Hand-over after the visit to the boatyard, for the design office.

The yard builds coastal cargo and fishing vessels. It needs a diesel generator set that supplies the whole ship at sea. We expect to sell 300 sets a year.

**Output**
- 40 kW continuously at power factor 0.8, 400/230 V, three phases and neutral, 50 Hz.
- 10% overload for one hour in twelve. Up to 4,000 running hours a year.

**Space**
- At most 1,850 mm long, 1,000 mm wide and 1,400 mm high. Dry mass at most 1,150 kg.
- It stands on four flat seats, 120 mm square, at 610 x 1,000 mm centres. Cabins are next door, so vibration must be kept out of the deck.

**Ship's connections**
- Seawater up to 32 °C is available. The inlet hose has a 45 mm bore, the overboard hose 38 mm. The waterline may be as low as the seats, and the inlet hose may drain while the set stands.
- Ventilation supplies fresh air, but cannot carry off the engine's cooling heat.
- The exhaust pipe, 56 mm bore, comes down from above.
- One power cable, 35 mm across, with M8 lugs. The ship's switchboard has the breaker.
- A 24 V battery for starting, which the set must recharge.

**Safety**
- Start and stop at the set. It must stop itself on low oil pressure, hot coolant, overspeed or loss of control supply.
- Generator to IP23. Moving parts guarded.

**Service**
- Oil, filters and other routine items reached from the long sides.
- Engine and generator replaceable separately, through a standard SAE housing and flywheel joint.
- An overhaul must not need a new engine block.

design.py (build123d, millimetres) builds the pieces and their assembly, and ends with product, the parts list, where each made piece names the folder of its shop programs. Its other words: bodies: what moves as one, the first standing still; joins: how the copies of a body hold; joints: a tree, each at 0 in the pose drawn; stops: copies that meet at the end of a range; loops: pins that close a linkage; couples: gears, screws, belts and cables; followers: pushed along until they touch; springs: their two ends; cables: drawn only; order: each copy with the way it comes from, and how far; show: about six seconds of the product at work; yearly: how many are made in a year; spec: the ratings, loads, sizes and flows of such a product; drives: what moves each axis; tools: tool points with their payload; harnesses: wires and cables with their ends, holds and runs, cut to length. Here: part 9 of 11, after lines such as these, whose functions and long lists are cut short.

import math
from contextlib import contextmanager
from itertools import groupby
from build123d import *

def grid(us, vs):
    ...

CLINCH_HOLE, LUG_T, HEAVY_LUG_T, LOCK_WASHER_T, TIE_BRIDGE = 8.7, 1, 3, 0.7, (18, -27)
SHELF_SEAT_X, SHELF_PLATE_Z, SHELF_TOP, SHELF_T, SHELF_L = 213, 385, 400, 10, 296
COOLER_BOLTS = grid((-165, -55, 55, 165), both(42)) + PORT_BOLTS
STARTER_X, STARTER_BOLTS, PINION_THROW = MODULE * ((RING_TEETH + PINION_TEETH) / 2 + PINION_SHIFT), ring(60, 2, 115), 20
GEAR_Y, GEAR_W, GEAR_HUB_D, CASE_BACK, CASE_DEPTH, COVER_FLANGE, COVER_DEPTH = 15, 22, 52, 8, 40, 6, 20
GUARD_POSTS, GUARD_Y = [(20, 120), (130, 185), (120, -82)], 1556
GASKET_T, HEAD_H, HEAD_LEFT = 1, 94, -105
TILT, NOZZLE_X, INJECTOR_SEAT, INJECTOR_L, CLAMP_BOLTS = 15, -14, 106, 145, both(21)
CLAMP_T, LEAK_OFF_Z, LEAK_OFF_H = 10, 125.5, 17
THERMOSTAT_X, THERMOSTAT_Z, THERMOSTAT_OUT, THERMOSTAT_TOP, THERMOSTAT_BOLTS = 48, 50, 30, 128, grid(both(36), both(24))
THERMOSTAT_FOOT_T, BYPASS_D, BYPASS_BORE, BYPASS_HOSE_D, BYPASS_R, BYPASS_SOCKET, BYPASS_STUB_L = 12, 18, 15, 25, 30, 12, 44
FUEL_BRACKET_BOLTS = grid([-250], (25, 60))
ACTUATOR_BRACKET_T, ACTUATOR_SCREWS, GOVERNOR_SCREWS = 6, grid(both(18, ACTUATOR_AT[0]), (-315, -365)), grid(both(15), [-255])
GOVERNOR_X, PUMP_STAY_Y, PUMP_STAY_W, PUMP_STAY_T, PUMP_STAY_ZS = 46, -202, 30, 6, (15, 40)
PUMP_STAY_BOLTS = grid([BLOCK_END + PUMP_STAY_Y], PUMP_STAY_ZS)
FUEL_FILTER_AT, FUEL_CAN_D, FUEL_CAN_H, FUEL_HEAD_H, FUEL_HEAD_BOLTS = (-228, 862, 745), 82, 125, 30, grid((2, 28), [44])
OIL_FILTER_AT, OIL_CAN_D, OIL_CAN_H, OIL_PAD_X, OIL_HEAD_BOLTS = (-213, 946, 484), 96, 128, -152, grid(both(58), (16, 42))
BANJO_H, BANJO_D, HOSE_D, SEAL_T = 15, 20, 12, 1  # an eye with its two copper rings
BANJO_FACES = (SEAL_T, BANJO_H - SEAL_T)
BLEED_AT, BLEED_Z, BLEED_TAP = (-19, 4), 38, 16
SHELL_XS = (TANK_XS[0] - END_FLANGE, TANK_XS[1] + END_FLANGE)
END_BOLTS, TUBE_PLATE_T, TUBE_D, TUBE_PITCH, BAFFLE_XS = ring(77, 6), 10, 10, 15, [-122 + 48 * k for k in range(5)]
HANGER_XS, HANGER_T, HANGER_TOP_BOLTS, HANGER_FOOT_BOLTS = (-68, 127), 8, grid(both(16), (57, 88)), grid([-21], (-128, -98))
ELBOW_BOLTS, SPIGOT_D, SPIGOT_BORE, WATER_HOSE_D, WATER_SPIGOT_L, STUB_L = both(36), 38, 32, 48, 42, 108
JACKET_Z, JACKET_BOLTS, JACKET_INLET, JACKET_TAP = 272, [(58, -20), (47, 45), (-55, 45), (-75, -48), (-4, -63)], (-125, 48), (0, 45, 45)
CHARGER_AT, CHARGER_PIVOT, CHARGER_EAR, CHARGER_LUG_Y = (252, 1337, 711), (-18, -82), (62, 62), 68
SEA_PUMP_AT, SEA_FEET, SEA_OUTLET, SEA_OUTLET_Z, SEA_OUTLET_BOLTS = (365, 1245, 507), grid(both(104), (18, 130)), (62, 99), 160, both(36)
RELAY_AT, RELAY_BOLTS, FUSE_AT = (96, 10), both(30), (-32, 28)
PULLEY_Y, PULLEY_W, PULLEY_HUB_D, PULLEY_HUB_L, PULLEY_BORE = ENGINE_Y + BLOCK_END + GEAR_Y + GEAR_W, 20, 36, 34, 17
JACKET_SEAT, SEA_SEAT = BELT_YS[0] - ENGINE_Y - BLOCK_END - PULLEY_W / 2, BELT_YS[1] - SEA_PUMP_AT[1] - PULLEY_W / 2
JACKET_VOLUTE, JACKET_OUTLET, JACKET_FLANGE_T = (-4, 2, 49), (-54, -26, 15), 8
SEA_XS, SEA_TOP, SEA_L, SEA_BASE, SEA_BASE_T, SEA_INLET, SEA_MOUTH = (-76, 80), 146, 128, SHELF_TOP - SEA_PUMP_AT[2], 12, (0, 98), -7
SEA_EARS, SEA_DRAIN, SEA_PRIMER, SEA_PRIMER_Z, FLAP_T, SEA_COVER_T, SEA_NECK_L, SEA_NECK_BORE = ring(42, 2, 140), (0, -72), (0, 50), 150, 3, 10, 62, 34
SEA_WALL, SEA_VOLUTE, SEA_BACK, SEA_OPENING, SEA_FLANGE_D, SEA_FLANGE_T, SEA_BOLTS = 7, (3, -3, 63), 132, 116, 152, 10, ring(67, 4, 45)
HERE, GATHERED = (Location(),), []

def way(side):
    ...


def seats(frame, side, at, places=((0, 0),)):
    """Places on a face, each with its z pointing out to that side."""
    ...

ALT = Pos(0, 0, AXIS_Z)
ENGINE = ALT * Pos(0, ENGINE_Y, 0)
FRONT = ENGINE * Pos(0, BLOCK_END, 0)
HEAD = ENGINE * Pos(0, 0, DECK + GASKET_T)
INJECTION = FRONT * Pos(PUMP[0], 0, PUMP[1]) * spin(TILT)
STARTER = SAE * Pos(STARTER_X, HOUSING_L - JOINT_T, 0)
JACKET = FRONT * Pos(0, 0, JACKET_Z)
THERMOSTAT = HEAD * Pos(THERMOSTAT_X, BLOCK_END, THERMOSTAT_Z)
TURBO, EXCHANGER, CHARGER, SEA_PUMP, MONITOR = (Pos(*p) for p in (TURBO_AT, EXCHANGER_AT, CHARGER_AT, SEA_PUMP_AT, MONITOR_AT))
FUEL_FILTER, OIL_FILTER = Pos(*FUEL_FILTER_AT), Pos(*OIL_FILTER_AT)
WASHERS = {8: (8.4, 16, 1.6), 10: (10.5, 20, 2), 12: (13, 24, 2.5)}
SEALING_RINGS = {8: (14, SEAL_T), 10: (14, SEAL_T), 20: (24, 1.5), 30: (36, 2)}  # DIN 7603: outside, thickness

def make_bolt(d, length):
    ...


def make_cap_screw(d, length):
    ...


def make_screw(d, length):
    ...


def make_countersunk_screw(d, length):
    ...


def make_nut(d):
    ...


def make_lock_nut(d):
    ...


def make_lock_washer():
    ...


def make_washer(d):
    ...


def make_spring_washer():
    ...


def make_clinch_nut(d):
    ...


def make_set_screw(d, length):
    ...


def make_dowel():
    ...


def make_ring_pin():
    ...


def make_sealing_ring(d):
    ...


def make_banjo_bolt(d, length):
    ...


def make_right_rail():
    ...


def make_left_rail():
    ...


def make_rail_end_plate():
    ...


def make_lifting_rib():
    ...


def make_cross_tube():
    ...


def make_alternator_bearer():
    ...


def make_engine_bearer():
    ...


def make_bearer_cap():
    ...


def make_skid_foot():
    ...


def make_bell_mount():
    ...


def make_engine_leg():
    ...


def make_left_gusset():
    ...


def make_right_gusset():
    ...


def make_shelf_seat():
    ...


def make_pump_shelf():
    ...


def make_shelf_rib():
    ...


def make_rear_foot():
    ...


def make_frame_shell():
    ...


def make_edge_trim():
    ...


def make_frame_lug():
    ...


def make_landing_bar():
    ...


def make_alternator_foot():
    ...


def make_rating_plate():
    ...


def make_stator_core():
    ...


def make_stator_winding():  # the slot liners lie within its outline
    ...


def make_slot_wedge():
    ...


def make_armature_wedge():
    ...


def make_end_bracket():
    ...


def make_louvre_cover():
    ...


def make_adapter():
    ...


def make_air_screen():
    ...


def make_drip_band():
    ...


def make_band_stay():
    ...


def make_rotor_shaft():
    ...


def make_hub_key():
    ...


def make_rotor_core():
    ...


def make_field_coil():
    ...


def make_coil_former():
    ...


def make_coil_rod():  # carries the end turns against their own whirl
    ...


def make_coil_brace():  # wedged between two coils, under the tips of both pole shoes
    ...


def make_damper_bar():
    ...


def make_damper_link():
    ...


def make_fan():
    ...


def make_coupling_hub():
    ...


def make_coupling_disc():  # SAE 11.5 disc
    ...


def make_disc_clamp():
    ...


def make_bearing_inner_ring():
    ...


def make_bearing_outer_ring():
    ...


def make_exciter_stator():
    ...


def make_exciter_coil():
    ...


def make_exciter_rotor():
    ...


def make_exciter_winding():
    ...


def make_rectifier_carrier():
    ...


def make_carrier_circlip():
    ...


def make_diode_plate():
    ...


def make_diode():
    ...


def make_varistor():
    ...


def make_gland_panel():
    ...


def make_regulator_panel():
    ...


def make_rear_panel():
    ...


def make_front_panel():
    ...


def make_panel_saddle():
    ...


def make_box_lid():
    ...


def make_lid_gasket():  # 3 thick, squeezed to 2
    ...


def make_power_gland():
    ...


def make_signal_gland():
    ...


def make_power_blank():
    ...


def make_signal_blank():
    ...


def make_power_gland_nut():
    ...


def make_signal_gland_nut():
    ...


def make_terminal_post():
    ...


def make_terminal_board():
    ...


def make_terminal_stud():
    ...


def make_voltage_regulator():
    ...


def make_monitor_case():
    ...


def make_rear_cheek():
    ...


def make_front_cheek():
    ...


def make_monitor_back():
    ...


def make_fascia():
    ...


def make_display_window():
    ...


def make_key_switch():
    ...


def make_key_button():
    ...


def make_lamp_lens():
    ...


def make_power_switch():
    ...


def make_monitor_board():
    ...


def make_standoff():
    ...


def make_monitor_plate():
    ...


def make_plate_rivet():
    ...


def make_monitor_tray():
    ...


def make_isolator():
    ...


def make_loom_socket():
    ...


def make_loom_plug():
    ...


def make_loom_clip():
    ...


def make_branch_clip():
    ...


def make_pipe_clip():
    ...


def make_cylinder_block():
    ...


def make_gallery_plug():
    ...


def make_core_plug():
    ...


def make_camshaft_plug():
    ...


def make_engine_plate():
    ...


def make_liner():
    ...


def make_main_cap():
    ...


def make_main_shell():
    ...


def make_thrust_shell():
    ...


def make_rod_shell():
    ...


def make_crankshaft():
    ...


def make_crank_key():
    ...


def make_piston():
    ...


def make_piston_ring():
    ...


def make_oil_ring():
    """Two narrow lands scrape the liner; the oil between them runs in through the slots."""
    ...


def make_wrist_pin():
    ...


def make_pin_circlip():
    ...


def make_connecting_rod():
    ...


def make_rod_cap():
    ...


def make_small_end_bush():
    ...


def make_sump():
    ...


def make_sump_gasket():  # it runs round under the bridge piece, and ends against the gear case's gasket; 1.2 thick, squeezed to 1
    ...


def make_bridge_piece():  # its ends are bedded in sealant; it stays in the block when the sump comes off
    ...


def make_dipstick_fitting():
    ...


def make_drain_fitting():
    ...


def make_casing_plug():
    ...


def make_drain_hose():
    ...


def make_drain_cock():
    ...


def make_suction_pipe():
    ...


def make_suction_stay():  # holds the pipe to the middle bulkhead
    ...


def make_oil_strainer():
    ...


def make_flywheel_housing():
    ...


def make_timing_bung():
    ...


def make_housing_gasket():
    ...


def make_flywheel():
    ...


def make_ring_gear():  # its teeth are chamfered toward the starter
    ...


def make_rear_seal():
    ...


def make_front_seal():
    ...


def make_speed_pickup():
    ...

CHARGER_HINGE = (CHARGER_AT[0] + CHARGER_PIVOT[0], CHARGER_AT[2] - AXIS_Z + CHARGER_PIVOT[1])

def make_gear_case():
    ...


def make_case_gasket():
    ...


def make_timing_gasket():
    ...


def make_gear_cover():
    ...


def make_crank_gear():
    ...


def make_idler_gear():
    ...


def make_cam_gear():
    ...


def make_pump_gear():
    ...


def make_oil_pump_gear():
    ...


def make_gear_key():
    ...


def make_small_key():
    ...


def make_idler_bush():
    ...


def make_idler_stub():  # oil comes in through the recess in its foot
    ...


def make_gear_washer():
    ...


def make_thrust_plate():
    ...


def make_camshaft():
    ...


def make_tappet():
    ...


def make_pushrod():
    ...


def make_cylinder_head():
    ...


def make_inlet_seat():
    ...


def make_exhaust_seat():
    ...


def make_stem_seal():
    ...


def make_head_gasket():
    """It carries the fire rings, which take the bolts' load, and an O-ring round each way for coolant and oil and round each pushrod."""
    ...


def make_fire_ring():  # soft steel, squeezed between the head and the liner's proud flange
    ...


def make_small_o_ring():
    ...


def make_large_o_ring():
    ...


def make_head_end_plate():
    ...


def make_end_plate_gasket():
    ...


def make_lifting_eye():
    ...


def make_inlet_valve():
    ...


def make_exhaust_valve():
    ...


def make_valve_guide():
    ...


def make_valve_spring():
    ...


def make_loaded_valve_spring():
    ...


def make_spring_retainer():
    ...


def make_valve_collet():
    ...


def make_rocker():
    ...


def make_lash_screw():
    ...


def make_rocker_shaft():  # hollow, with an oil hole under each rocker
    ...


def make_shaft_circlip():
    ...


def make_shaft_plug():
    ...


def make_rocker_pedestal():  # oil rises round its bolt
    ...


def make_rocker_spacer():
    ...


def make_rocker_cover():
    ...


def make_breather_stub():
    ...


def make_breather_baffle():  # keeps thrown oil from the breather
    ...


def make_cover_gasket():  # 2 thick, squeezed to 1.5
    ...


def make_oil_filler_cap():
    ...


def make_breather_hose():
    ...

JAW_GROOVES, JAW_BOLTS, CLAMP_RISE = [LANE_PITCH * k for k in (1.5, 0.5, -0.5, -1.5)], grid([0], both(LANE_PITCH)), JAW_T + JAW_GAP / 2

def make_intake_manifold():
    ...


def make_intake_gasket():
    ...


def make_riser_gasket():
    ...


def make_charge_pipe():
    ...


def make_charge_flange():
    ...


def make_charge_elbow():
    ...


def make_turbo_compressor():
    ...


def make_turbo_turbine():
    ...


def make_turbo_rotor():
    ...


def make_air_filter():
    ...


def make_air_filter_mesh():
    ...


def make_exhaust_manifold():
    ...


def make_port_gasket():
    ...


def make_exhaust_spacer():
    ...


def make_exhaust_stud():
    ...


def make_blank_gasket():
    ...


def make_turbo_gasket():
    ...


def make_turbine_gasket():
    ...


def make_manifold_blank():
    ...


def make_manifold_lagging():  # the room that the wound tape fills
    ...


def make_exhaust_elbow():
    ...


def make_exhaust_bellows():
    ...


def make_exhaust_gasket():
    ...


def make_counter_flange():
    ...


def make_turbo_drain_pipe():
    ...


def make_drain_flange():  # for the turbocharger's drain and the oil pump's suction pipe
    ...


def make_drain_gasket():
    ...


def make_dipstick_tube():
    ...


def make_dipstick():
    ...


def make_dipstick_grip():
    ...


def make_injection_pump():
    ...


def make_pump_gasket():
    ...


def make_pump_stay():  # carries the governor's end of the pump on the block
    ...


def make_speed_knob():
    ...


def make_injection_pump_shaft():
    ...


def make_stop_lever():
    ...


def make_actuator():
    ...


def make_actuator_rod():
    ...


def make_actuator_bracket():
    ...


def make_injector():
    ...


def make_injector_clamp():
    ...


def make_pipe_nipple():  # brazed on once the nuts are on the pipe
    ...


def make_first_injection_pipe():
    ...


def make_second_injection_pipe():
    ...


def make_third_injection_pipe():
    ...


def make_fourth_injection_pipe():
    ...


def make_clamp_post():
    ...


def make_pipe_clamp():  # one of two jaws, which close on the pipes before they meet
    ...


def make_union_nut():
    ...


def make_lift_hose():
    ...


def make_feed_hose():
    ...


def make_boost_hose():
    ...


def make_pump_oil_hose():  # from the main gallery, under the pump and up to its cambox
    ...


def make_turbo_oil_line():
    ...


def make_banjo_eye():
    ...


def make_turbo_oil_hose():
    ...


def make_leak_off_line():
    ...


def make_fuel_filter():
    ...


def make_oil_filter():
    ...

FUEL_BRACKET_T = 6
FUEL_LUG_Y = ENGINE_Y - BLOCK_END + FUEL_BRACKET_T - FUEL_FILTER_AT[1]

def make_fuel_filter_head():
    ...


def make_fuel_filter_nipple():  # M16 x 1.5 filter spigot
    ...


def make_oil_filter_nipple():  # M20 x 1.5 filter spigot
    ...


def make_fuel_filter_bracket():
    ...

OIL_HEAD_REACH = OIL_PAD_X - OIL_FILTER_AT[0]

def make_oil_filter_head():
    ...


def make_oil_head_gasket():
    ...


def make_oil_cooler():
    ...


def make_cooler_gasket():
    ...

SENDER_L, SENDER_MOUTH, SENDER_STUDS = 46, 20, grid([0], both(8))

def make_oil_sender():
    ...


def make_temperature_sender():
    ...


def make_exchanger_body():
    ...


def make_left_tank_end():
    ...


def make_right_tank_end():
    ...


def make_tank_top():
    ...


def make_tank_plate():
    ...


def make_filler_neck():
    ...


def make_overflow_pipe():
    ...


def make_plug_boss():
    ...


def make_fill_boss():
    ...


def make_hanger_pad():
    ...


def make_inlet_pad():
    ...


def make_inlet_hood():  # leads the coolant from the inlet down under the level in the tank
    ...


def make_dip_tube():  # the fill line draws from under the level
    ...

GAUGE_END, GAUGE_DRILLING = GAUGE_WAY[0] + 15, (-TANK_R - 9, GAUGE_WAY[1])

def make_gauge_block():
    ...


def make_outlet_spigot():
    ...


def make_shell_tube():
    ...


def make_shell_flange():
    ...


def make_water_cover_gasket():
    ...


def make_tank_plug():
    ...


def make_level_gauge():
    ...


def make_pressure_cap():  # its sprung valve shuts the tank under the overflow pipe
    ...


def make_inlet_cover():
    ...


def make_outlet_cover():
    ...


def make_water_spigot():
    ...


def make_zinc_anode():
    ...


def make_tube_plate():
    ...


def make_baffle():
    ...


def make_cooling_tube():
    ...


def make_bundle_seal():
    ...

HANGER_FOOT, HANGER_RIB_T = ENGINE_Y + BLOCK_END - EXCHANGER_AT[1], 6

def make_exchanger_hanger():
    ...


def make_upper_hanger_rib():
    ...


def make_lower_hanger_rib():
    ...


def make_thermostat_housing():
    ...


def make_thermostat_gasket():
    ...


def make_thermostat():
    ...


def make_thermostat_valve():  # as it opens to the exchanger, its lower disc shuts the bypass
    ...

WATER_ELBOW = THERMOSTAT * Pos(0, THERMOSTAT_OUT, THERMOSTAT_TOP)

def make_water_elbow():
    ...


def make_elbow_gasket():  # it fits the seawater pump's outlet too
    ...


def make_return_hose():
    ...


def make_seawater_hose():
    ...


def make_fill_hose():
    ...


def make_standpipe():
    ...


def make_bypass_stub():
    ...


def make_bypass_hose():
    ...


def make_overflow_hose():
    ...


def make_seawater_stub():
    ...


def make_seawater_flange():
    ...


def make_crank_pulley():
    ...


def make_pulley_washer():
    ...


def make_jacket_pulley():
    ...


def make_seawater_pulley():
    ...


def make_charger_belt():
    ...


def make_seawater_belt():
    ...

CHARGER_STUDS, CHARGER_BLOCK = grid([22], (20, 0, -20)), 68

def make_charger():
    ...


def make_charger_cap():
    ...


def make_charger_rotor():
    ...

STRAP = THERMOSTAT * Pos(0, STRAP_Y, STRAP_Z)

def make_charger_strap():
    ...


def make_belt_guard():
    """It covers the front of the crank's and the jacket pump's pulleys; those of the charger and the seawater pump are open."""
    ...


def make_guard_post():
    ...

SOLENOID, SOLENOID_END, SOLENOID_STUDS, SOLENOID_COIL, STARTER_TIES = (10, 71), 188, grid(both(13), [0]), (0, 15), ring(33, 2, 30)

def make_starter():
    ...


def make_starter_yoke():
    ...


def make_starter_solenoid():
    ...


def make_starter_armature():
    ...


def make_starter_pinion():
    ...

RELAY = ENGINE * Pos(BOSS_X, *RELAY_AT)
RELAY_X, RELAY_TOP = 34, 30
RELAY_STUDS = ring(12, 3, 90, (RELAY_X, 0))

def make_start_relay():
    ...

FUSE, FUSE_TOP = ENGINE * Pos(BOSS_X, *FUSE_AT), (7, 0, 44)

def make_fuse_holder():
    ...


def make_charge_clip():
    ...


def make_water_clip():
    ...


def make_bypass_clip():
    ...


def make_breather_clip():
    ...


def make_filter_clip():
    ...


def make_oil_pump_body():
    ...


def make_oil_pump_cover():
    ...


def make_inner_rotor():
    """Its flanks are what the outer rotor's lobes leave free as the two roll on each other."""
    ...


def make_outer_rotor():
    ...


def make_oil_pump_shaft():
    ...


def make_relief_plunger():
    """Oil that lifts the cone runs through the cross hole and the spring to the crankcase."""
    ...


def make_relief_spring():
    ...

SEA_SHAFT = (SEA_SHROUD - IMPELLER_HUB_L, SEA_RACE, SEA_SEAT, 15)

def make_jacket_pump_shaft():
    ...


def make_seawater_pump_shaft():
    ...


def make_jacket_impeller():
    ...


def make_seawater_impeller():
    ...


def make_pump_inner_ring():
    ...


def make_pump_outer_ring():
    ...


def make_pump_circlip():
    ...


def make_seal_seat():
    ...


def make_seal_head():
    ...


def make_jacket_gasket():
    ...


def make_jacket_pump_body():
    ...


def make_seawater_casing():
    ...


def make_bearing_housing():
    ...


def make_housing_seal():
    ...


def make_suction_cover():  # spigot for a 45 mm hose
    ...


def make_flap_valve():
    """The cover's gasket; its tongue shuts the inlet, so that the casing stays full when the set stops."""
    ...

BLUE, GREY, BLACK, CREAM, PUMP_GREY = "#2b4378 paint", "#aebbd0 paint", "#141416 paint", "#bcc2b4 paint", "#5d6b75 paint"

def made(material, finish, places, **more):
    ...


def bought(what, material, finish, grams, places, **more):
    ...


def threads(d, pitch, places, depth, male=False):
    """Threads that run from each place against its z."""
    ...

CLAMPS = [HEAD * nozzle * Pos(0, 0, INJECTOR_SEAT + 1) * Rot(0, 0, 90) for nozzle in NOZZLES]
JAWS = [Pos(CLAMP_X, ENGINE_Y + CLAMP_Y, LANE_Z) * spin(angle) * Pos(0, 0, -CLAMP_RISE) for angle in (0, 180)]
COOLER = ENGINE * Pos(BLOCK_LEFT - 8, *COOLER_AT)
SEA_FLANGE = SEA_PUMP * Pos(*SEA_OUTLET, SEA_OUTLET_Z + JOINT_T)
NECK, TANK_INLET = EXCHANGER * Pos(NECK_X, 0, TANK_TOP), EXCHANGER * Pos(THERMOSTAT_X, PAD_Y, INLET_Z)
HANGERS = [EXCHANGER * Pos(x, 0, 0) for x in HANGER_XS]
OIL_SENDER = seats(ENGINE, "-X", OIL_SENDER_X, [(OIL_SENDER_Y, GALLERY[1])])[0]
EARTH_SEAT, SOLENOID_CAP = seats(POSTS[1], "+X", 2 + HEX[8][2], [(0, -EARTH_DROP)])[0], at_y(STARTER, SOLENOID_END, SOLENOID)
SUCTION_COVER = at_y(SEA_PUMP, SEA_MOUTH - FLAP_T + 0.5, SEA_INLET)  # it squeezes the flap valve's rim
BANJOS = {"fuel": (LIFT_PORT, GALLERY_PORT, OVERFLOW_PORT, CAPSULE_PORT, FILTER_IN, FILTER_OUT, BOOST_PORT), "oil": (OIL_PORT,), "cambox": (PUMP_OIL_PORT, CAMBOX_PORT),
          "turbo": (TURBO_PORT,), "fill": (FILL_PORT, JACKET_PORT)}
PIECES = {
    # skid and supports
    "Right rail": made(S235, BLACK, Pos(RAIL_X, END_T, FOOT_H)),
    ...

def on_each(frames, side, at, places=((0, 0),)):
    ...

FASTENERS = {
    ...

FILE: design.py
    "stay foot": ("Bolt", 8, 16, seats(ENGINE, "-X", OIL_PAD_X - PUMP_STAY_T, PUMP_STAY_BOLTS)),
    "actuator": ("Bolt", 6, 20, seats(INJECTION, "-Z", -45 - ACTUATOR_BRACKET_T, ACTUATOR_SCREWS + GOVERNOR_SCREWS)),
    "injectors": ("Bolt", 8, 25, on_each(CLAMPS, "+Z", CLAMP_T, grid(CLAMP_BOLTS, [0]))),
    **{f"{line} {job}": (kind, 10, length, on_each(ports, "+Z", rise)) for line, ports in BANJOS.items()
       for job, kind, length, rise in (("port rings", "Sealing ring", 0, 0), ("head rings", "Sealing ring", 0, BANJO_FACES[1]), ("banjos", "Banjo bolt", 25, BANJO_H))},
    "pipe clamp": ("Bolt", 6, 20, seats(JAWS[0], "+Z", 2 * CLAMP_RISE, JAW_BOLTS)),
    "fuel bracket": ("Bolt", 8, 16, seats(HEAD, "-X", HEAD_LEFT - FUEL_BRACKET_T, FUEL_BRACKET_BOLTS)),
    "fuel head": ("Bolt", 8, 16, seats(FUEL_FILTER, "-Y", FUEL_LUG_Y - FUEL_BRACKET_T, FUEL_HEAD_BOLTS)),
    "bleed ring": ("Sealing ring", 8, 0, seats(FUEL_FILTER, "+Z", BLEED_Z, [BLEED_AT])),
    "bleed screw": ("Bolt", 8, 16, seats(FUEL_FILTER, "+Z", BLEED_Z + SEAL_T, [BLEED_AT])),
    "oil head": ("Bolt", 8, 20, seats(OIL_FILTER, "-X", OIL_HEAD_REACH - 10, OIL_HEAD_BOLTS)),
    "oil cooler": ("Bolt", 8, 20, seats(COOLER, "-X", -8, COOLER_BOLTS)),
    "water covers": ("Cap screw", 8, 20, seats(EXCHANGER, "-X", SHELL_XS[0] - 10, END_BOLTS) + seats(EXCHANGER, "+X", SHELL_XS[1] + 10, END_BOLTS)),
    "hanger feet": ("Bolt", 10, 25, on_each(HANGERS, "+Y", HANGER_FOOT + HANGER_T, HANGER_FOOT_BOLTS)),
    "hanger washers": ("Washer", 10, 0, on_each(PIECES["Hanger pad"][1], "-Y", -HANGER_T, HANGER_TOP_BOLTS)),
    "hanger tops": ("Bolt", 10, 20, on_each(PIECES["Hanger pad"][1], "-Y", -HANGER_T - WASHERS[10][2], HANGER_TOP_BOLTS)),
    "thermostat": ("Bolt", 8, 25, seats(THERMOSTAT, "+Y", THERMOSTAT_FOOT_T, THERMOSTAT_BOLTS)),
    "water elbow": ("Bolt", 8, 20, seats(WATER_ELBOW, "+Z", 8, grid(ELBOW_BOLTS, [0]))),
    "tank inlet": ("Bolt", 8, 16, seats(TANK_INLET, "-Y", -8, grid(ELBOW_BOLTS, [0]))),
    "jacket pump": ("Bolt", 8, 20, seats(JACKET, "+Y", JACKET_FLANGE_T, JACKET_BOLTS)),
    "sea pump": ("Bolt", 10, 35, seats(SEA_PUMP, "+Z", SEA_BASE + SEA_BASE_T, SEA_FEET)),
    "sea pump nuts": ("Lock nut", 10, 0, seats(SEA_PUMP, "-Z", SEA_BASE - SHELF_T, SEA_FEET)),
    "sea outlet": ("Bolt", 10, 25, seats(SEA_FLANGE, "+Z", 12, grid(SEA_OUTLET_BOLTS, [0]))),
    "sea inlet": ("Bolt", 8, 30, seats(SUCTION_COVER, "-Y", -SEA_COVER_T, SEA_EARS)),
    "sea housing": ("Bolt", 8, 20, seats(SEA_PUMP, "+Y", SEA_BACK + SEA_FLANGE_T, SEA_BOLTS)),
    "impeller washer": ("Washer", 10, 0, seats(SEA_PUMP, "-Y", SEA_SHAFT[0])),
    "impeller nut": ("Lock nut", 10, 0, seats(SEA_PUMP, "-Y", SEA_SHAFT[0] - WASHERS[10][2])),
    "charger pivot": ("Bolt", 10, 50, seats(FRONT, "-Y", CASE_DEPTH - 20, [CHARGER_HINGE])),
    "strap": ("Bolt", 8, 16, seats(STRAP, "+Y", 6) + seats(CHARGER, "+Y", CHARGER_LUG_Y + 26, [CHARGER_EAR])),
    "guard": ("Bolt", 8, 20, seats(ALT, "+Y", GUARD_Y + 2, GUARD_POSTS)),
    "starter": ("Bolt", 10, 25, seats(STARTER, "+Y", 12, STARTER_BOLTS)),
    "relay": ("Bolt", 6, 12, seats(RELAY, "+X", 2, grid(RELAY_BOLTS, [0]))),
    "fuse": ("Bolt", 6, 12, seats(FUSE, "+X", 3)),
    "solenoid nuts": ("Nut", 8, 0, seats(SOLENOID_CAP, "+Y", HEAVY_LUG_T, SOLENOID_STUDS)),
    "coil nut": ("Lock nut", 5, 0, seats(SOLENOID_CAP, "+Y", LUG_T, [SOLENOID_COIL])),
    "relay nuts": ("Nut", 6, 0, seats(RELAY, "+Z", RELAY_TOP + LUG_T, RELAY_STUDS)),
    "charger nuts": ("Nut", 6, 0, seats(CHARGER, "+X", CHARGER_BLOCK + LUG_T, CHARGER_STUDS)),
    "sender nuts": ("Lock nut", 5, 0, seats(OIL_SENDER, "+Z", SENDER_L + LUG_T, SENDER_STUDS)),
    "gauge plug": ("Set screw", 6, 6, seats(EXCHANGER, "+X", GAUGE_END, [GAUGE_DRILLING])),
    **{f"{name} pulley {kind.lower()}": (kind, 12, 0, seats(frame, "+Y", seat + PULLEY_HUB_L + rise))
       for name, frame, seat in (("jacket", JACKET, JACKET_SEAT), ("sea", SEA_PUMP, SEA_SEAT)) for kind, rise in (("Washer", 0), ("Lock nut", WASHERS[12][2]))},
}
STANDARDS = {"Bolt": "ISO4017", "Cap screw": "ISO4762", "Screw": "ISO7045", "Countersunk screw": "ISO10642", "Nut": "ISO4032", "Lock nut": "ISO7040", "Washer": "ISO7089", "Clinch nut": "CLINCH", "Set screw": "ISO4026"}
COATS = {  # paint goes over the bolts once they are in; the exhaust's are copper-plated; the stainless ones are A4 right through
    "Blue": (BLUE, ("legs", "rear feet", "sump", "sump front", "gear cover", "head", "head end", "lifting eye", "rocker cover", "intake", "charge pipe", "blank", "turbo", "exhaust elbow",
                    "injection pump", "injectors", "fuel bracket", "fuel head", "bleed screw", "oil head", "oil cooler", "water covers", "hanger feet", "hanger tops", "thermostat", "water elbow", "jacket pump",
                    "tank inlet", "stay head", "stay foot", "strap", "head end washers", "intake end")),
    "Grey": (GREY, ("end bracket", "adapter")),
    "Copper": ("copper", ("exhaust", "manifold nut", "elbow nut", "bellows", "bellows nuts", "counter flange", "counter nuts")),
    "Stainless": ("stainless steel", ("impeller washer", "impeller nut", "hanger washers", "shelf nuts", "sea pump nuts")),
    "Black": ("blackened steel", ("sea outlet", "discs", "starter")),
}
FITTED = {}
for job, (kind, d, length, places) in FASTENERS.items():
    size, coat = f"M{d}x{length}" if length else f"M{d}", next((name for name, (_, jobs) in COATS.items() if job in jobs), "")
    if kind == "Banjo bolt":
        fresh = bought("banjo bolt DIN 7643 M10 x 1", "steel", BLUE, 18, [], threads=threads(d, 1, HERE, length, True))
    elif kind == "Conical washer":
        fresh = bought(f"conical spring washer DIN 6796 {d}", "spring steel", "zinc steel", 3, [])
    elif kind == "Sealing ring":
        fresh = made("copper", "copper", [], bought=f"sealing ring DIN 7603 A {d} x {SEALING_RINGS[d][0]}")
    else:
        fresh = {"bought": f"{STANDARDS[kind]} {size}"}, []
    if coat:
        kind, fresh[0]["finish"] = f"{coat} {kind.lower()}", COATS[coat][0]
    standing = PIECES.setdefault(f"{kind} {size}", fresh)[1]
    FITTED[job] = [f"{kind} {size}-{len(standing) + k + 1}" for k in range(len(places))]
    standing += places


def placed(name, piece):
    return [place * piece for place in PIECES[name][1]]


if __name__ == "__main__":
    assembly = Compound(children=[
        *placed("Right rail", make_right_rail()),  # Right rail
        *placed("Left rail", make_left_rail()),  # Left rail
        *placed("Rail end plate", make_rail_end_plate()),  # Rail end plate
        *placed("Lifting rib", make_lifting_rib()),  # Lifting rib
        *placed("Cross tube", make_cross_tube()),  # Cross tube
        *placed("Alternator bearer", make_alternator_bearer()),  # Alternator bearer
        *placed("Engine bearer", make_engine_bearer()),  # Engine bearer
        *placed("Bearer cap", make_bearer_cap()),  # Bearer cap
        *placed("Skid foot", make_skid_foot()),  # Skid foot
        *placed("Bell mount", make_bell_mount()),  # Bell mount
        *placed("Engine leg", make_engine_leg()),  # Engine leg
        *placed("Right gusset", make_right_gusset()),  # Right gusset
        *placed("Left gusset", make_left_gusset()),  # Left gusset
        *placed("Shelf seat", make_shelf_seat()),  # Shelf seat
        *placed("Pump shelf", make_pump_shelf()),  # Pump shelf
        *placed("Shelf rib", make_shelf_rib()),  # Shelf rib
        *placed("Rear foot", make_rear_foot()),  # Rear foot
        *placed("Frame shell", make_frame_shell()),  # Frame shell
        *placed("Edge trim", make_edge_trim()),  # Edge trim
        *placed("Frame lug", make_frame_lug()),  # Frame lug
        *placed("Landing bar", make_landing_bar()),  # Landing bar
        *placed("Alternator foot", make_alternator_foot()),  # Alternator foot
        *placed("Rating plate", make_rating_plate()),  # Rating plate
        *placed("Stator core", make_stator_core()),  # Stator core
        *placed("Stator winding", make_stator_winding()),  # Stator winding
        *placed("Slot wedge", make_slot_wedge()),  # Slot wedge
        *placed("End bracket", make_end_bracket()),  # End bracket
        *placed("Louvre cover", make_louvre_cover()),  # Louvre cover
        *placed("Adapter", make_adapter()),  # Adapter
        *placed("Air screen", make_air_screen()),  # Air screen
        *placed("Drip band", make_drip_band()),  # Drip band
        *placed("Band stay", make_band_stay()),  # Band stay
        *placed("Rotor shaft", make_rotor_shaft()),  # Rotor shaft
        *placed("Hub key", make_hub_key()),  # Hub key
        *placed("Rotor core", make_rotor_core()),  # Rotor core
        *placed("Field coil", make_field_coil()),  # Field coil
        *placed("Coil former", make_coil_former()),  # Coil former
        *placed("Coil rod", make_coil_rod()),  # Coil rod
        *placed("Coil brace", make_coil_brace()),  # Coil brace
        *placed("Damper bar", make_damper_bar()),  # Damper bar
        *placed("Damper link", make_damper_link()),  # Damper link
        *placed("Fan", make_fan()),  # Fan
        *placed("Coupling hub", make_coupling_hub()),  # Coupling hub
        *placed("Coupling disc", make_coupling_disc()),  # Coupling disc
        *placed("Disc clamp", make_disc_clamp()),  # Disc clamp
        *placed("Bearing inner ring", make_bearing_inner_ring()),  # Bearing inner ring
        *placed("Bearing outer ring", make_bearing_outer_ring()),  # Bearing outer ring
        *placed("Exciter stator", make_exciter_stator()),  # Exciter stator
        *placed("Exciter coil", make_exciter_coil()),  # Exciter coil
        *placed("Exciter rotor", make_exciter_rotor()),  # Exciter rotor
        *placed("Exciter winding", make_exciter_winding()),  # Exciter winding
        *placed("Armature wedge", make_armature_wedge()),  # Armature wedge
        *placed("Rectifier carrier", make_rectifier_carrier()),  # Rectifier carrier
        *placed("Carrier circlip", make_carrier_circlip()),  # Carrier circlip
        *placed("Diode plate", make_diode_plate()),  # Diode plate
        *placed("Diode", make_diode()),  # Diode
        *placed("Reverse diode", make_diode()),  # Reverse diode
        *placed("Varistor", make_varistor()),  # Varistor
        *placed("Gland panel", make_gland_panel()),  # Gland panel
        *placed("Regulator panel", make_regulator_panel()),  # Regulator panel
        *placed("Rear panel", make_rear_panel()),  # Rear panel
        *placed("Front panel", make_front_panel()),  # Front panel
        *placed("Panel saddle", make_panel_saddle()),  # Panel saddle
        *placed("Box lid", make_box_lid()),  # Box lid
        *placed("Lid gasket", make_lid_gasket()),  # Lid gasket
        *placed("Power gland", make_power_gland()),  # Power gland
        *placed("Signal gland", make_signal_gland()),  # Signal gland
        *placed("Power blank", make_power_blank()),  # Power blank
        *placed("Signal blank", make_signal_blank()),  # Signal blank
        *placed("Power gland nut", make_power_gland_nut()),  # Power gland nut
        *placed("Signal gland nut", make_signal_gland_nut()),  # Signal gland nut
        *placed("Terminal post", make_terminal_post()),  # Terminal post
        *placed("Terminal board", make_terminal_board()),  # Terminal board
        *placed("Terminal stud", make_terminal_stud()),  # Terminal stud
        *placed("Lock washer", make_lock_washer()),  # Lock washer
        *placed("Voltage regulator", make_voltage_regulator()),  # Voltage regulator
        *placed("Monitor case", make_monitor_case()),  # Monitor case
        *placed("Rear cheek", make_rear_cheek()),  # Rear cheek
        *placed("Front cheek", make_front_cheek()),  # Front cheek
        *placed("Monitor back", make_monitor_back()),  # Monitor back
        *placed("Fascia", make_fascia()),  # Fascia
        *placed("Display window", make_display_window()),  # Display window
        *placed("Key switch", make_key_switch()),  # Key switch
        *placed("Key button", make_key_button()),  # Key button
        *placed("Start button", make_key_button()),  # Start button
        *placed("Stop button", make_key_button()),  # Stop button
        *placed("Lamp lens", make_lamp_lens()),  # Lamp lens
        *placed("Power switch", make_power_switch()),  # Power switch
        *placed("Standoff", make_standoff()),  # Standoff
        *placed("Monitor board", make_monitor_board()),  # Monitor board
        *placed("Monitor plate", make_monitor_plate()),  # Monitor plate
        *placed("Plate rivet", make_plate_rivet()),  # Plate rivet
        *placed("Monitor tray", make_monitor_tray()),  # Monitor tray
        *placed("Isolator", make_isolator()),  # Isolator
        *placed("Loom socket", make_loom_socket()),  # Loom socket
        *placed("Loom plug", make_loom_plug()),  # Loom plug
        *placed("Loom clip", make_loom_clip()),  # Loom clip
        *placed("Branch clip", make_branch_clip()),  # Branch clip
        *placed("Cylinder block", make_cylinder_block()),  # Cylinder block
        *placed("Engine plate", make_engine_plate()),  # Engine plate
        *placed("Gallery plug", make_gallery_plug()),  # Gallery plug
        *placed("Core plug", make_core_plug()),  # Core plug
        *placed("Camshaft plug", make_camshaft_plug()),  # Camshaft plug
        *placed("Dowel", make_dowel()),  # Dowel
        *placed("Liner", make_liner()),  # Liner
        *placed("Main cap", make_main_cap()),  # Main cap
        *placed("Main shell", make_main_shell()),  # Main shell
        *placed("Thrust shell", make_thrust_shell()),  # Thrust shell
        *placed("Crankshaft", make_crankshaft()),  # Crankshaft
        *placed("Crank key", make_crank_key()),  # Crank key
        *placed("Piston", make_piston()),  # Piston
        *placed("Piston ring", make_piston_ring()),  # Piston ring
        *placed("Oil ring", make_oil_ring()),  # Oil ring
        *placed("Wrist pin", make_wrist_pin()),  # Wrist pin
        *placed("Pin circlip", make_pin_circlip()),  # Pin circlip
        *placed("Connecting rod", make_connecting_rod()),  # Connecting rod
        *placed("Rod cap", make_rod_cap()),  # Rod cap
        *placed("Rod shell", make_rod_shell()),  # Rod shell
        *placed("Small end bush", make_small_end_bush()),  # Small end bush
        *placed("Sump", make_sump()),  # Sump
        *placed("Sump gasket", make_sump_gasket()),  # Sump gasket
        *placed("Bridge piece", make_bridge_piece()),  # Bridge piece
        *placed("Dipstick fitting", make_dipstick_fitting()),  # Dipstick fitting
        *placed("Drain fitting", make_drain_fitting()),  # Drain fitting
        *placed("Drain cock", make_drain_cock()),  # Drain cock
        *placed("Drain hose", make_drain_hose()),  # Drain hose
        *placed("Suction pipe", make_suction_pipe()),  # Suction pipe
        *placed("Suction stay", make_suction_stay()),  # Suction stay
        *placed("Oil strainer", make_oil_strainer()),  # Oil strainer
        *placed("Flywheel housing", make_flywheel_housing()),  # Flywheel housing
        *placed("Housing gasket", make_housing_gasket()),  # Housing gasket
        *placed("Flywheel", make_flywheel()),  # Flywheel
        *placed("Ring gear", make_ring_gear()),  # Ring gear
        *placed("Ring pin", make_ring_pin()),  # Ring pin
        *placed("Rear seal", make_rear_seal()),  # Rear seal
        *placed("Timing bung", make_timing_bung()),  # Timing bung
        *placed("Front seal", make_front_seal()),  # Front seal
        *placed("Speed pickup", make_speed_pickup()),  # Speed pickup
        *placed("Gear case", make_gear_case()),  # Gear case
        *placed("Case gasket", make_case_gasket()),  # Case gasket
        *placed("Timing gasket", make_timing_gasket()),  # Timing gasket
        *placed("Gear cover", make_gear_cover()),  # Gear cover
        *placed("Crank gear", make_crank_gear()),  # Crank gear
        *placed("Idler gear", make_idler_gear()),  # Idler gear
        *placed("Cam gear", make_cam_gear()),  # Cam gear
        *placed("Pump gear", make_pump_gear()),  # Pump gear
        *placed("Oil pump gear", make_oil_pump_gear()),  # Oil pump gear
        *placed("Gear key", make_gear_key()),  # Gear key
        *placed("Small key", make_small_key()),  # Small key
        *placed("Idler bush", make_idler_bush()),  # Idler bush
        *placed("Idler stub", make_idler_stub()),  # Idler stub
        *placed("Gear washer", make_gear_washer()),  # Gear washer
        *placed("Thrust plate", make_thrust_plate()),  # Thrust plate
        *placed("Oil pump body", make_oil_pump_body()),  # Oil pump body
        *placed("Oil pump cover", make_oil_pump_cover()),  # Oil pump cover
        *placed("Inner rotor", make_inner_rotor()),  # Inner rotor
        *placed("Outer rotor", make_outer_rotor()),  # Outer rotor
        *placed("Relief plunger", make_relief_plunger()),  # Relief plunger
        *placed("Relief spring", make_relief_spring()),  # Relief spring
        *placed("Oil pump shaft", make_oil_pump_shaft()),  # Oil pump shaft
        *placed("Camshaft", make_camshaft()),  # Camshaft
        *placed("Tappet", make_tappet()),  # Tappet
        *placed("Pushrod", make_pushrod()),  # Pushrod
        *placed("Cylinder head", make_cylinder_head()),  # Cylinder head
        *placed("Head gasket", make_head_gasket()),  # Head gasket
        *placed("Fire ring", make_fire_ring()),  # Fire ring
        *placed("Small O ring", make_small_o_ring()),  # Small O ring
        *placed("Large O ring", make_large_o_ring()),  # Large O ring
        *placed("Head end plate", make_head_end_plate()),  # Head end plate
        *placed("End plate gasket", make_end_plate_gasket()),  # End plate gasket
        *placed("Lifting eye", make_lifting_eye()),  # Lifting eye
        *placed("Inlet valve", make_inlet_valve()),  # Inlet valve
        *placed("Exhaust valve", make_exhaust_valve()),  # Exhaust valve
        *placed("Valve guide", make_valve_guide()),  # Valve guide
        *placed("Inlet seat", make_inlet_seat()),  # Inlet seat
        *placed("Exhaust seat", make_exhaust_seat()),  # Exhaust seat
        *placed("Stem seal", make_stem_seal()),  # Stem seal
        *placed("Valve spring", make_valve_spring()),  # Valve spring
        *placed("Loaded valve spring", make_loaded_valve_spring()),  # Loaded valve spring
        *placed("Spring retainer", make_spring_retainer()),  # Spring retainer
        *placed("Valve collet", make_valve_collet()),  # Valve collet
        *placed("Rocker", make_rocker()),  # Rocker
        *placed("Lash screw", make_lash_screw()),  # Lash screw
        *placed("Rocker shaft", make_rocker_shaft()),  # Rocker shaft
        *placed("Shaft circlip", make_shaft_circlip()),  # Shaft circlip
        *placed("Shaft plug", make_shaft_plug()),  # Shaft plug
        *placed("Rocker pedestal", make_rocker_pedestal()),  # Rocker pedestal
        *placed("Rocker spacer", make_rocker_spacer()),  # Rocker spacer
        *placed("Rocker cover", make_rocker_cover()),  # Rocker cover
        *placed("Breather stub", make_breather_stub()),  # Breather stub
        *placed("Breather baffle", make_breather_baffle()),  # Breather baffle
        *placed("Cover gasket", make_cover_gasket()),  # Cover gasket
        *placed("Oil filler cap", make_oil_filler_cap()),  # Oil filler cap
        *placed("Breather hose", make_breather_hose()),  # Breather hose
        *placed("Breather clip", make_breather_clip()),  # Breather clip
        *placed("Intake manifold", make_intake_manifold()),  # Intake manifold
        *placed("Intake gasket", make_intake_gasket()),  # Intake gasket
        *placed("Riser gasket", make_riser_gasket()),  # Riser gasket
        *placed("Charge pipe", make_charge_pipe()),  # Charge pipe
        *placed("Charge flange", make_charge_flange()),  # Charge flange
        *placed("Charge elbow", make_charge_elbow()),  # Charge elbow
        *placed("Charge clip", make_charge_clip()),  # Charge clip
        *placed("Turbo compressor", make_turbo_compressor()),  # Turbo compressor
        *placed("Turbo turbine", make_turbo_turbine()),  # Turbo turbine
        *placed("Turbo rotor", make_turbo_rotor()),  # Turbo rotor
        *placed("Air filter", make_air_filter()),  # Air filter
        *placed("Air filter mesh", make_air_filter_mesh()),  # Air filter mesh
        *placed("Filter clip", make_filter_clip()),  # Filter clip
        *placed("Exhaust manifold", make_exhaust_manifold()),  # Exhaust manifold
        *placed("Port gasket", make_port_gasket()),  # Port gasket
        *placed("Exhaust spacer", make_exhaust_spacer()),  # Exhaust spacer
        *placed("Exhaust stud", make_exhaust_stud()),  # Exhaust stud
        *placed("Blank gasket", make_blank_gasket()),  # Blank gasket
        *placed("Turbo gasket", make_turbo_gasket()),  # Turbo gasket
        *placed("Turbine gasket", make_turbine_gasket()),  # Turbine gasket
        *placed("Manifold blank", make_manifold_blank()),  # Manifold blank
        *placed("Manifold lagging", make_manifold_lagging()),  # Manifold lagging
        *placed("Exhaust elbow", make_exhaust_elbow()),  # Exhaust elbow
        *placed("Exhaust bellows", make_exhaust_bellows()),  # Exhaust bellows
        *placed("Exhaust gasket", make_exhaust_gasket()),  # Exhaust gasket
        *placed("Counter flange", make_counter_flange()),  # Counter flange
        *placed("Turbo drain pipe", make_turbo_drain_pipe()),  # Turbo drain pipe
        *placed("Drain flange", make_drain_flange()),  # Drain flange
        *placed("Drain gasket", make_drain_gasket()),  # Drain gasket
        *placed("Dipstick tube", make_dipstick_tube()),  # Dipstick tube
        *placed("Dipstick", make_dipstick()),  # Dipstick
        *placed("Dipstick grip", make_dipstick_grip()),  # Dipstick grip
        *placed("Injection pump", make_injection_pump()),  # Injection pump
        *placed("Injection pump shaft", make_injection_pump_shaft()),  # Injection pump shaft
        *placed("Stop lever", make_stop_lever()),  # Stop lever
        *placed("Speed knob", make_speed_knob()),  # Speed knob
        *placed("Pump gasket", make_pump_gasket()),  # Pump gasket
        *placed("Pump stay", make_pump_stay()),  # Pump stay
        *placed("Actuator", make_actuator()),  # Actuator
        *placed("Actuator rod", make_actuator_rod()),  # Actuator rod
        *placed("Actuator bracket", make_actuator_bracket()),  # Actuator bracket
        *placed("Injector", make_injector()),  # Injector
        *placed("Injector clamp", make_injector_clamp()),  # Injector clamp
        *placed("First injection pipe", make_first_injection_pipe()),  # First injection pipe
        *placed("Second injection pipe", make_second_injection_pipe()),  # Second injection pipe
        *placed("Third injection pipe", make_third_injection_pipe()),  # Third injection pipe
        *placed("Fourth injection pipe", make_fourth_injection_pipe()),  # Fourth injection pipe
        *placed("Pipe nipple", make_pipe_nipple()),  # Pipe nipple
        *placed("Union nut", make_union_nut()),  # Union nut
        *placed("Clamp post", make_clamp_post()),  # Clamp post
        *placed("Pipe clamp", make_pipe_clamp()),  # Pipe clamp
        *placed("Leak off line", make_leak_off_line()),  # Leak off line
        *placed("Lift hose", make_lift_hose()),  # Lift hose
        *placed("Feed hose", make_feed_hose()),  # Feed hose
        *placed("Boost hose", make_boost_hose()),  # Boost hose
        *placed("Pump oil hose", make_pump_oil_hose()),  # Pump oil hose
        *placed("Turbo oil line", make_turbo_oil_line()),  # Turbo oil line
        *placed("Banjo eye", make_banjo_eye()),  # Banjo eye
        *placed("Pipe clip", make_pipe_clip()),  # Pipe clip
        *placed("Turbo oil hose", make_turbo_oil_hose()),  # Turbo oil hose
        *placed("Fuel filter bracket", make_fuel_filter_bracket()),  # Fuel filter bracket
        *placed("Fuel filter head", make_fuel_filter_head()),  # Fuel filter head
        *placed("Fuel filter nipple", make_fuel_filter_nipple()),  # Fuel filter nipple
        *placed("Fuel filter", make_fuel_filter()),  # Fuel filter
        *placed("Oil filter head", make_oil_filter_head()),  # Oil filter head
        *placed("Oil filter nipple", make_oil_filter_nipple()),  # Oil filter nipple
        *placed("Oil head gasket", make_oil_head_gasket()),  # Oil head gasket
        *placed("Oil filter", make_oil_filter()),  # Oil filter
        *placed("Oil cooler", make_oil_cooler()),  # Oil cooler
        *placed("Cooler gasket", make_cooler_gasket()),  # Cooler gasket
        *placed("Oil sender", make_oil_sender()),  # Oil sender

        *placed("Exchanger body", make_exchanger_body()),  # Exchanger body
        *placed("Left tank end", make_left_tank_end()),  # Left tank end
        *placed("Right tank end", make_right_tank_end()),  # Right tank end
        *placed("Tank top", make_tank_top()),  # Tank top
        *placed("Tank plate", make_tank_plate()),  # Tank plate
        *placed("Filler neck", make_filler_neck()),  # Filler neck
        *placed("Overflow pipe", make_overflow_pipe()),  # Overflow pipe
        *placed("Plug boss", make_plug_boss()),  # Plug boss
        *placed("Fill boss", make_fill_boss()),  # Fill boss
        *placed("Hanger pad", make_hanger_pad()),  # Hanger pad
        *placed("Inlet pad", make_inlet_pad()),  # Inlet pad
        *placed("Inlet hood", make_inlet_hood()),  # Inlet hood
        *placed("Dip tube", make_dip_tube()),  # Dip tube
        *placed("Gauge block", make_gauge_block()),  # Gauge block
        *placed("Outlet spigot", make_outlet_spigot()),  # Outlet spigot
        *placed("Shell tube", make_shell_tube()),  # Shell tube
        *placed("Shell flange", make_shell_flange()),  # Shell flange
        *placed("Water cover gasket", make_water_cover_gasket()),  # Water cover gasket
        *placed("Tank plug", make_tank_plug()),  # Tank plug
        *placed("Level gauge", make_level_gauge()),  # Level gauge
        *placed("Pressure cap", make_pressure_cap()),  # Pressure cap
        *placed("Inlet cover", make_inlet_cover()),  # Inlet cover
        *placed("Outlet cover", make_outlet_cover()),  # Outlet cover
        *placed("Water spigot", make_water_spigot()),  # Water spigot
        *placed("Zinc anode", make_zinc_anode()),  # Zinc anode
        *placed("Tube plate", make_tube_plate()),  # Tube plate
        *placed("Baffle", make_baffle()),  # Baffle
        *placed("Cooling tube", make_cooling_tube()),  # Cooling tube
        *placed("Bundle seal", make_bundle_seal()),  # Bundle seal
        *placed("Exchanger hanger", make_exchanger_hanger()),  # Exchanger hanger
        *placed("Upper hanger rib", make_upper_hanger_rib()),  # Upper hanger rib
        *placed("Lower hanger rib", make_lower_hanger_rib()),  # Lower hanger rib
        *placed("Thermostat housing", make_thermostat_housing()),  # Thermostat housing
        *placed("Thermostat", make_thermostat()),  # Thermostat
        *placed("Thermostat valve", make_thermostat_valve()),  # Thermostat valve
        *placed("Thermostat gasket", make_thermostat_gasket()),  # Thermostat gasket
        *placed("Elbow gasket", make_elbow_gasket()),  # Elbow gasket
        *placed("Temperature sender", make_temperature_sender()),  # Temperature sender
        *placed("Water elbow", make_water_elbow()),  # Water elbow
        *placed("Return hose", make_return_hose()),  # Return hose
        *placed("Seawater hose", make_seawater_hose()),  # Seawater hose
        *placed("Fill hose", make_fill_hose()),  # Fill hose
        *placed("Standpipe", make_standpipe()),  # Standpipe
        *placed("Bypass stub", make_bypass_stub()),  # Bypass stub
        *placed("Bypass hose", make_bypass_hose()),  # Bypass hose
        *placed("Bypass clip", make_bypass_clip()),  # Bypass clip
        *placed("Overflow hose", make_overflow_hose()),  # Overflow hose
        *placed("Water clip", make_water_clip()),  # Water clip
        *placed("Seawater stub", make_seawater_stub()),  # Seawater stub
        *placed("Seawater flange", make_seawater_flange()),  # Seawater flange
        *placed("Crank pulley", make_crank_pulley()),  # Crank pulley
        *placed("Pulley washer", make_pulley_washer()),  # Pulley washer
        *placed("Jacket pump body", make_jacket_pump_body()),  # Jacket pump body
        *placed("Jacket impeller", make_jacket_impeller()),  # Jacket impeller
        *placed("Pump inner ring", make_pump_inner_ring()),  # Pump inner ring
        *placed("Pump outer ring", make_pump_outer_ring()),  # Pump outer ring
        *placed("Pump circlip", make_pump_circlip()),  # Pump circlip
        *placed("Seal seat", make_seal_seat()),  # Seal seat
        *placed("Seal head", make_seal_head()),  # Seal head
        *placed("Jacket gasket", make_jacket_gasket()),  # Jacket gasket
        *placed("Jacket pump shaft", make_jacket_pump_shaft()),  # Jacket pump shaft
        *placed("Jacket pulley", make_jacket_pulley()),  # Jacket pulley
        *placed("Seawater casing", make_seawater_casing()),  # Seawater casing
        *placed("Bearing housing", make_bearing_housing()),  # Bearing housing
        *placed("Housing seal", make_housing_seal()),  # Housing seal
        *placed("Seawater impeller", make_seawater_impeller()),  # Seawater impeller
        *placed("Suction cover", make_suction_cover()),  # Suction cover
        *placed("Flap valve", make_flap_valve()),  # Flap valve
        *placed("Casing plug", make_casing_plug()),  # Casing plug
        *placed("Seawater pump shaft", make_seawater_pump_shaft()),  # Seawater pump shaft
        *placed("Seawater pulley", make_seawater_pulley()),  # Seawater pulley
        *placed("Charger", make_charger()),  # Charger
        *placed("Charger cap", make_charger_cap()),  # Charger cap
        *placed("Charger rotor", make_charger_rotor()),  # Charger rotor
        *placed("Charger strap", make_charger_strap()),  # Charger strap
        *placed("Charger belt", make_charger_belt()),  # Charger belt
        *placed("Seawater belt", make_seawater_belt()),  # Seawater belt
        *placed("Belt guard", make_belt_guard()),  # Belt guard
        *placed("Guard post", make_guard_post()),  # Guard post
        *placed("Starter", make_starter()),  # Starter
        *placed("Starter yoke", make_starter_yoke()),  # Starter yoke
        *placed("Starter solenoid", make_starter_solenoid()),  # Starter solenoid
        *placed("Starter armature", make_starter_armature()),  # Starter armature
        *placed("Starter pinion", make_starter_pinion()),  # Starter pinion
        *placed("Start relay", make_start_relay()),  # Start relay
        *placed("Fuse holder", make_fuse_holder()),  # Fuse holder
        *placed("Washer M12", make_washer(12)),  # Washer M12
        *placed("Bolt M8x20", make_bolt(8, 20)),  # Bolt M8x20
        *placed("Lock nut M8", make_lock_nut(8)),  # Lock nut M8
        *placed("Bolt M12x30", make_bolt(12, 30)),  # Bolt M12x30
        *placed("Blue bolt M12x30", make_bolt(12, 30)),  # Blue bolt M12x30
        *placed("Stainless lock nut M10", make_lock_nut(10)),  # Stainless lock nut M10
        *placed("Blue bolt M10x25", make_bolt(10, 25)),  # Blue bolt M10x25
        *placed("Grey bolt M10x45", make_bolt(10, 45)),  # Grey bolt M10x45
        *placed("Bolt M6x20", make_bolt(6, 20)),  # Bolt M6x20
        *placed("Bolt M10x35", make_bolt(10, 35)),  # Bolt M10x35
        *placed("Lock nut M5", make_lock_nut(5)),  # Lock nut M5
        *placed("Bolt M6x60", make_bolt(6, 60)),  # Bolt M6x60
        *placed("Screw M4x12", make_screw(4, 12)),  # Screw M4x12
        *placed("Clinch nut M6", make_clinch_nut(6)),  # Clinch nut M6
        *placed("Bolt M6x12", make_bolt(6, 12)),  # Bolt M6x12
        *placed("Bolt M8x30", make_bolt(8, 30)),  # Bolt M8x30
        *placed("Conical washer M8", make_spring_washer()),  # Conical washer M8
        *placed("Nut M8", make_nut(8)),  # Nut M8
        *placed("Nut M6", make_nut(6)),  # Nut M6
        *placed("Clinch nut M3", make_clinch_nut(3)),  # Clinch nut M3
        *placed("Screw M3x6", make_screw(3, 6)),  # Screw M3x6
        *placed("Bolt M14x90", make_bolt(14, 90)),  # Bolt M14x90
        *placed("Bolt M10x50", make_bolt(10, 50)),  # Bolt M10x50
        *placed("Blue bolt M8x25", make_bolt(8, 25)),  # Blue bolt M8x25
        *placed("Countersunk screw M8x25", make_countersunk_screw(8, 25)),  # Countersunk screw M8x25
        *placed("Bolt M12x60", make_bolt(12, 60)),  # Bolt M12x60
        *placed("Bolt M12x50", make_bolt(12, 50)),  # Bolt M12x50
        *placed("Blue bolt M8x20", make_bolt(8, 20)),  # Blue bolt M8x20
        *placed("Bolt M16x45", make_bolt(16, 45)),  # Bolt M16x45
        *placed("Blue bolt M14x130", make_bolt(14, 130)),  # Blue bolt M14x130
        *placed("Bolt M10x90", make_bolt(10, 90)),  # Bolt M10x90
        *placed("Sealing ring M8", make_sealing_ring(8)),  # Sealing ring M8
        *placed("Blue bolt M8x110", make_bolt(8, 110)),  # Blue bolt M8x110
        *placed("Blue bolt M8x16", make_bolt(8, 16)),  # Blue bolt M8x16
        *placed("Blue bolt M8x40", make_bolt(8, 40)),  # Blue bolt M8x40
        *placed("Blue bolt M8x70", make_bolt(8, 70)),  # Blue bolt M8x70
        *placed("Blue washer M8", make_washer(8)),  # Blue washer M8
        *placed("Blue cap screw M8x20", make_cap_screw(8, 20)),  # Blue cap screw M8x20
        *placed("Copper bolt M8x30", make_bolt(8, 30)),  # Copper bolt M8x30
        *placed("Copper nut M8", make_nut(8)),  # Copper nut M8
        *placed("Sealing ring M10", make_sealing_ring(10)),  # Sealing ring M10
        *placed("Banjo bolt M10x25", make_banjo_bolt(10, 25)),  # Banjo bolt M10x25
        *placed("Blue bolt M10x20", make_bolt(10, 20)),  # Blue bolt M10x20
        *placed("Black bolt M10x25", make_bolt(10, 25)),  # Black bolt M10x25
        *placed("Stainless washer M10", make_washer(10)),  # Stainless washer M10
        *placed("Bolt M5x20", make_bolt(5, 20)),  # Bolt M5x20
        *placed("Set screw M6x6", make_set_screw(6, 6)),  # Set screw M6x6
        *placed("Lock nut M12", make_lock_nut(12)),  # Lock nut M12
    ])


# ======== How it holds together, moves and is put together ========


def copies(*names):
    """Copies by their own name, by their piece's, or by a fastener's job."""
    return [c for n in names for c in (FITTED[n] if n in FITTED else [f"{n}-{k + 1}" for k in range(len(PIECES[n][1]))] if n in PIECES else [n])]


def joined(how, these, those):
    """Joins each of these to the next of those, which repeat."""
    these, those = (copies(n) if isinstance(n, str) else copies(*n) for n in (these, those))
    return [[a, those[k % len(those)], how] for k, a in enumerate(these)]


def each(names, times):
    return [c for c in copies(names) for _ in range(times)]


def put(side, travel, *names, **more):
    return {"put": copies(*names), "from": way(side) if isinstance(side, str) else side, "travel": travel, **more}


def first(*names):
    return {"put": copies(*names)}


def in_place(how, *names):
    return {"put": copies(*names), "in_place": how}


def group(name, *steps):
    return {"group": name, "steps": list(steps)}


def fasten(*jobs):
    """A step for each way by which the fasteners of a job come."""
    steps = []
    for job in jobs:
        _, _, length, places = FASTENERS[job]
        ways, travel = {}, TRAVELS.get(job, length + 2 if length else 20)
        for name, place in zip(FITTED[job], places):
            moves = [place.z_axis.direction * travel, *(APPROACHES[job](place.position) if job in APPROACHES else [])]
            ways.setdefault(tuple(tuple(round(v, 4) + 0 for v in move) for move in moves), []).append(name)
        steps += [{"put": names, "path": path} for path, names in ways.items()]
    return steps


def banjo_steps(line, *hoses):
    return [*fasten(f"{line} port rings"), in_place("threaded", *hoses), *fasten(f"{line} head rings", f"{line} banjos")]
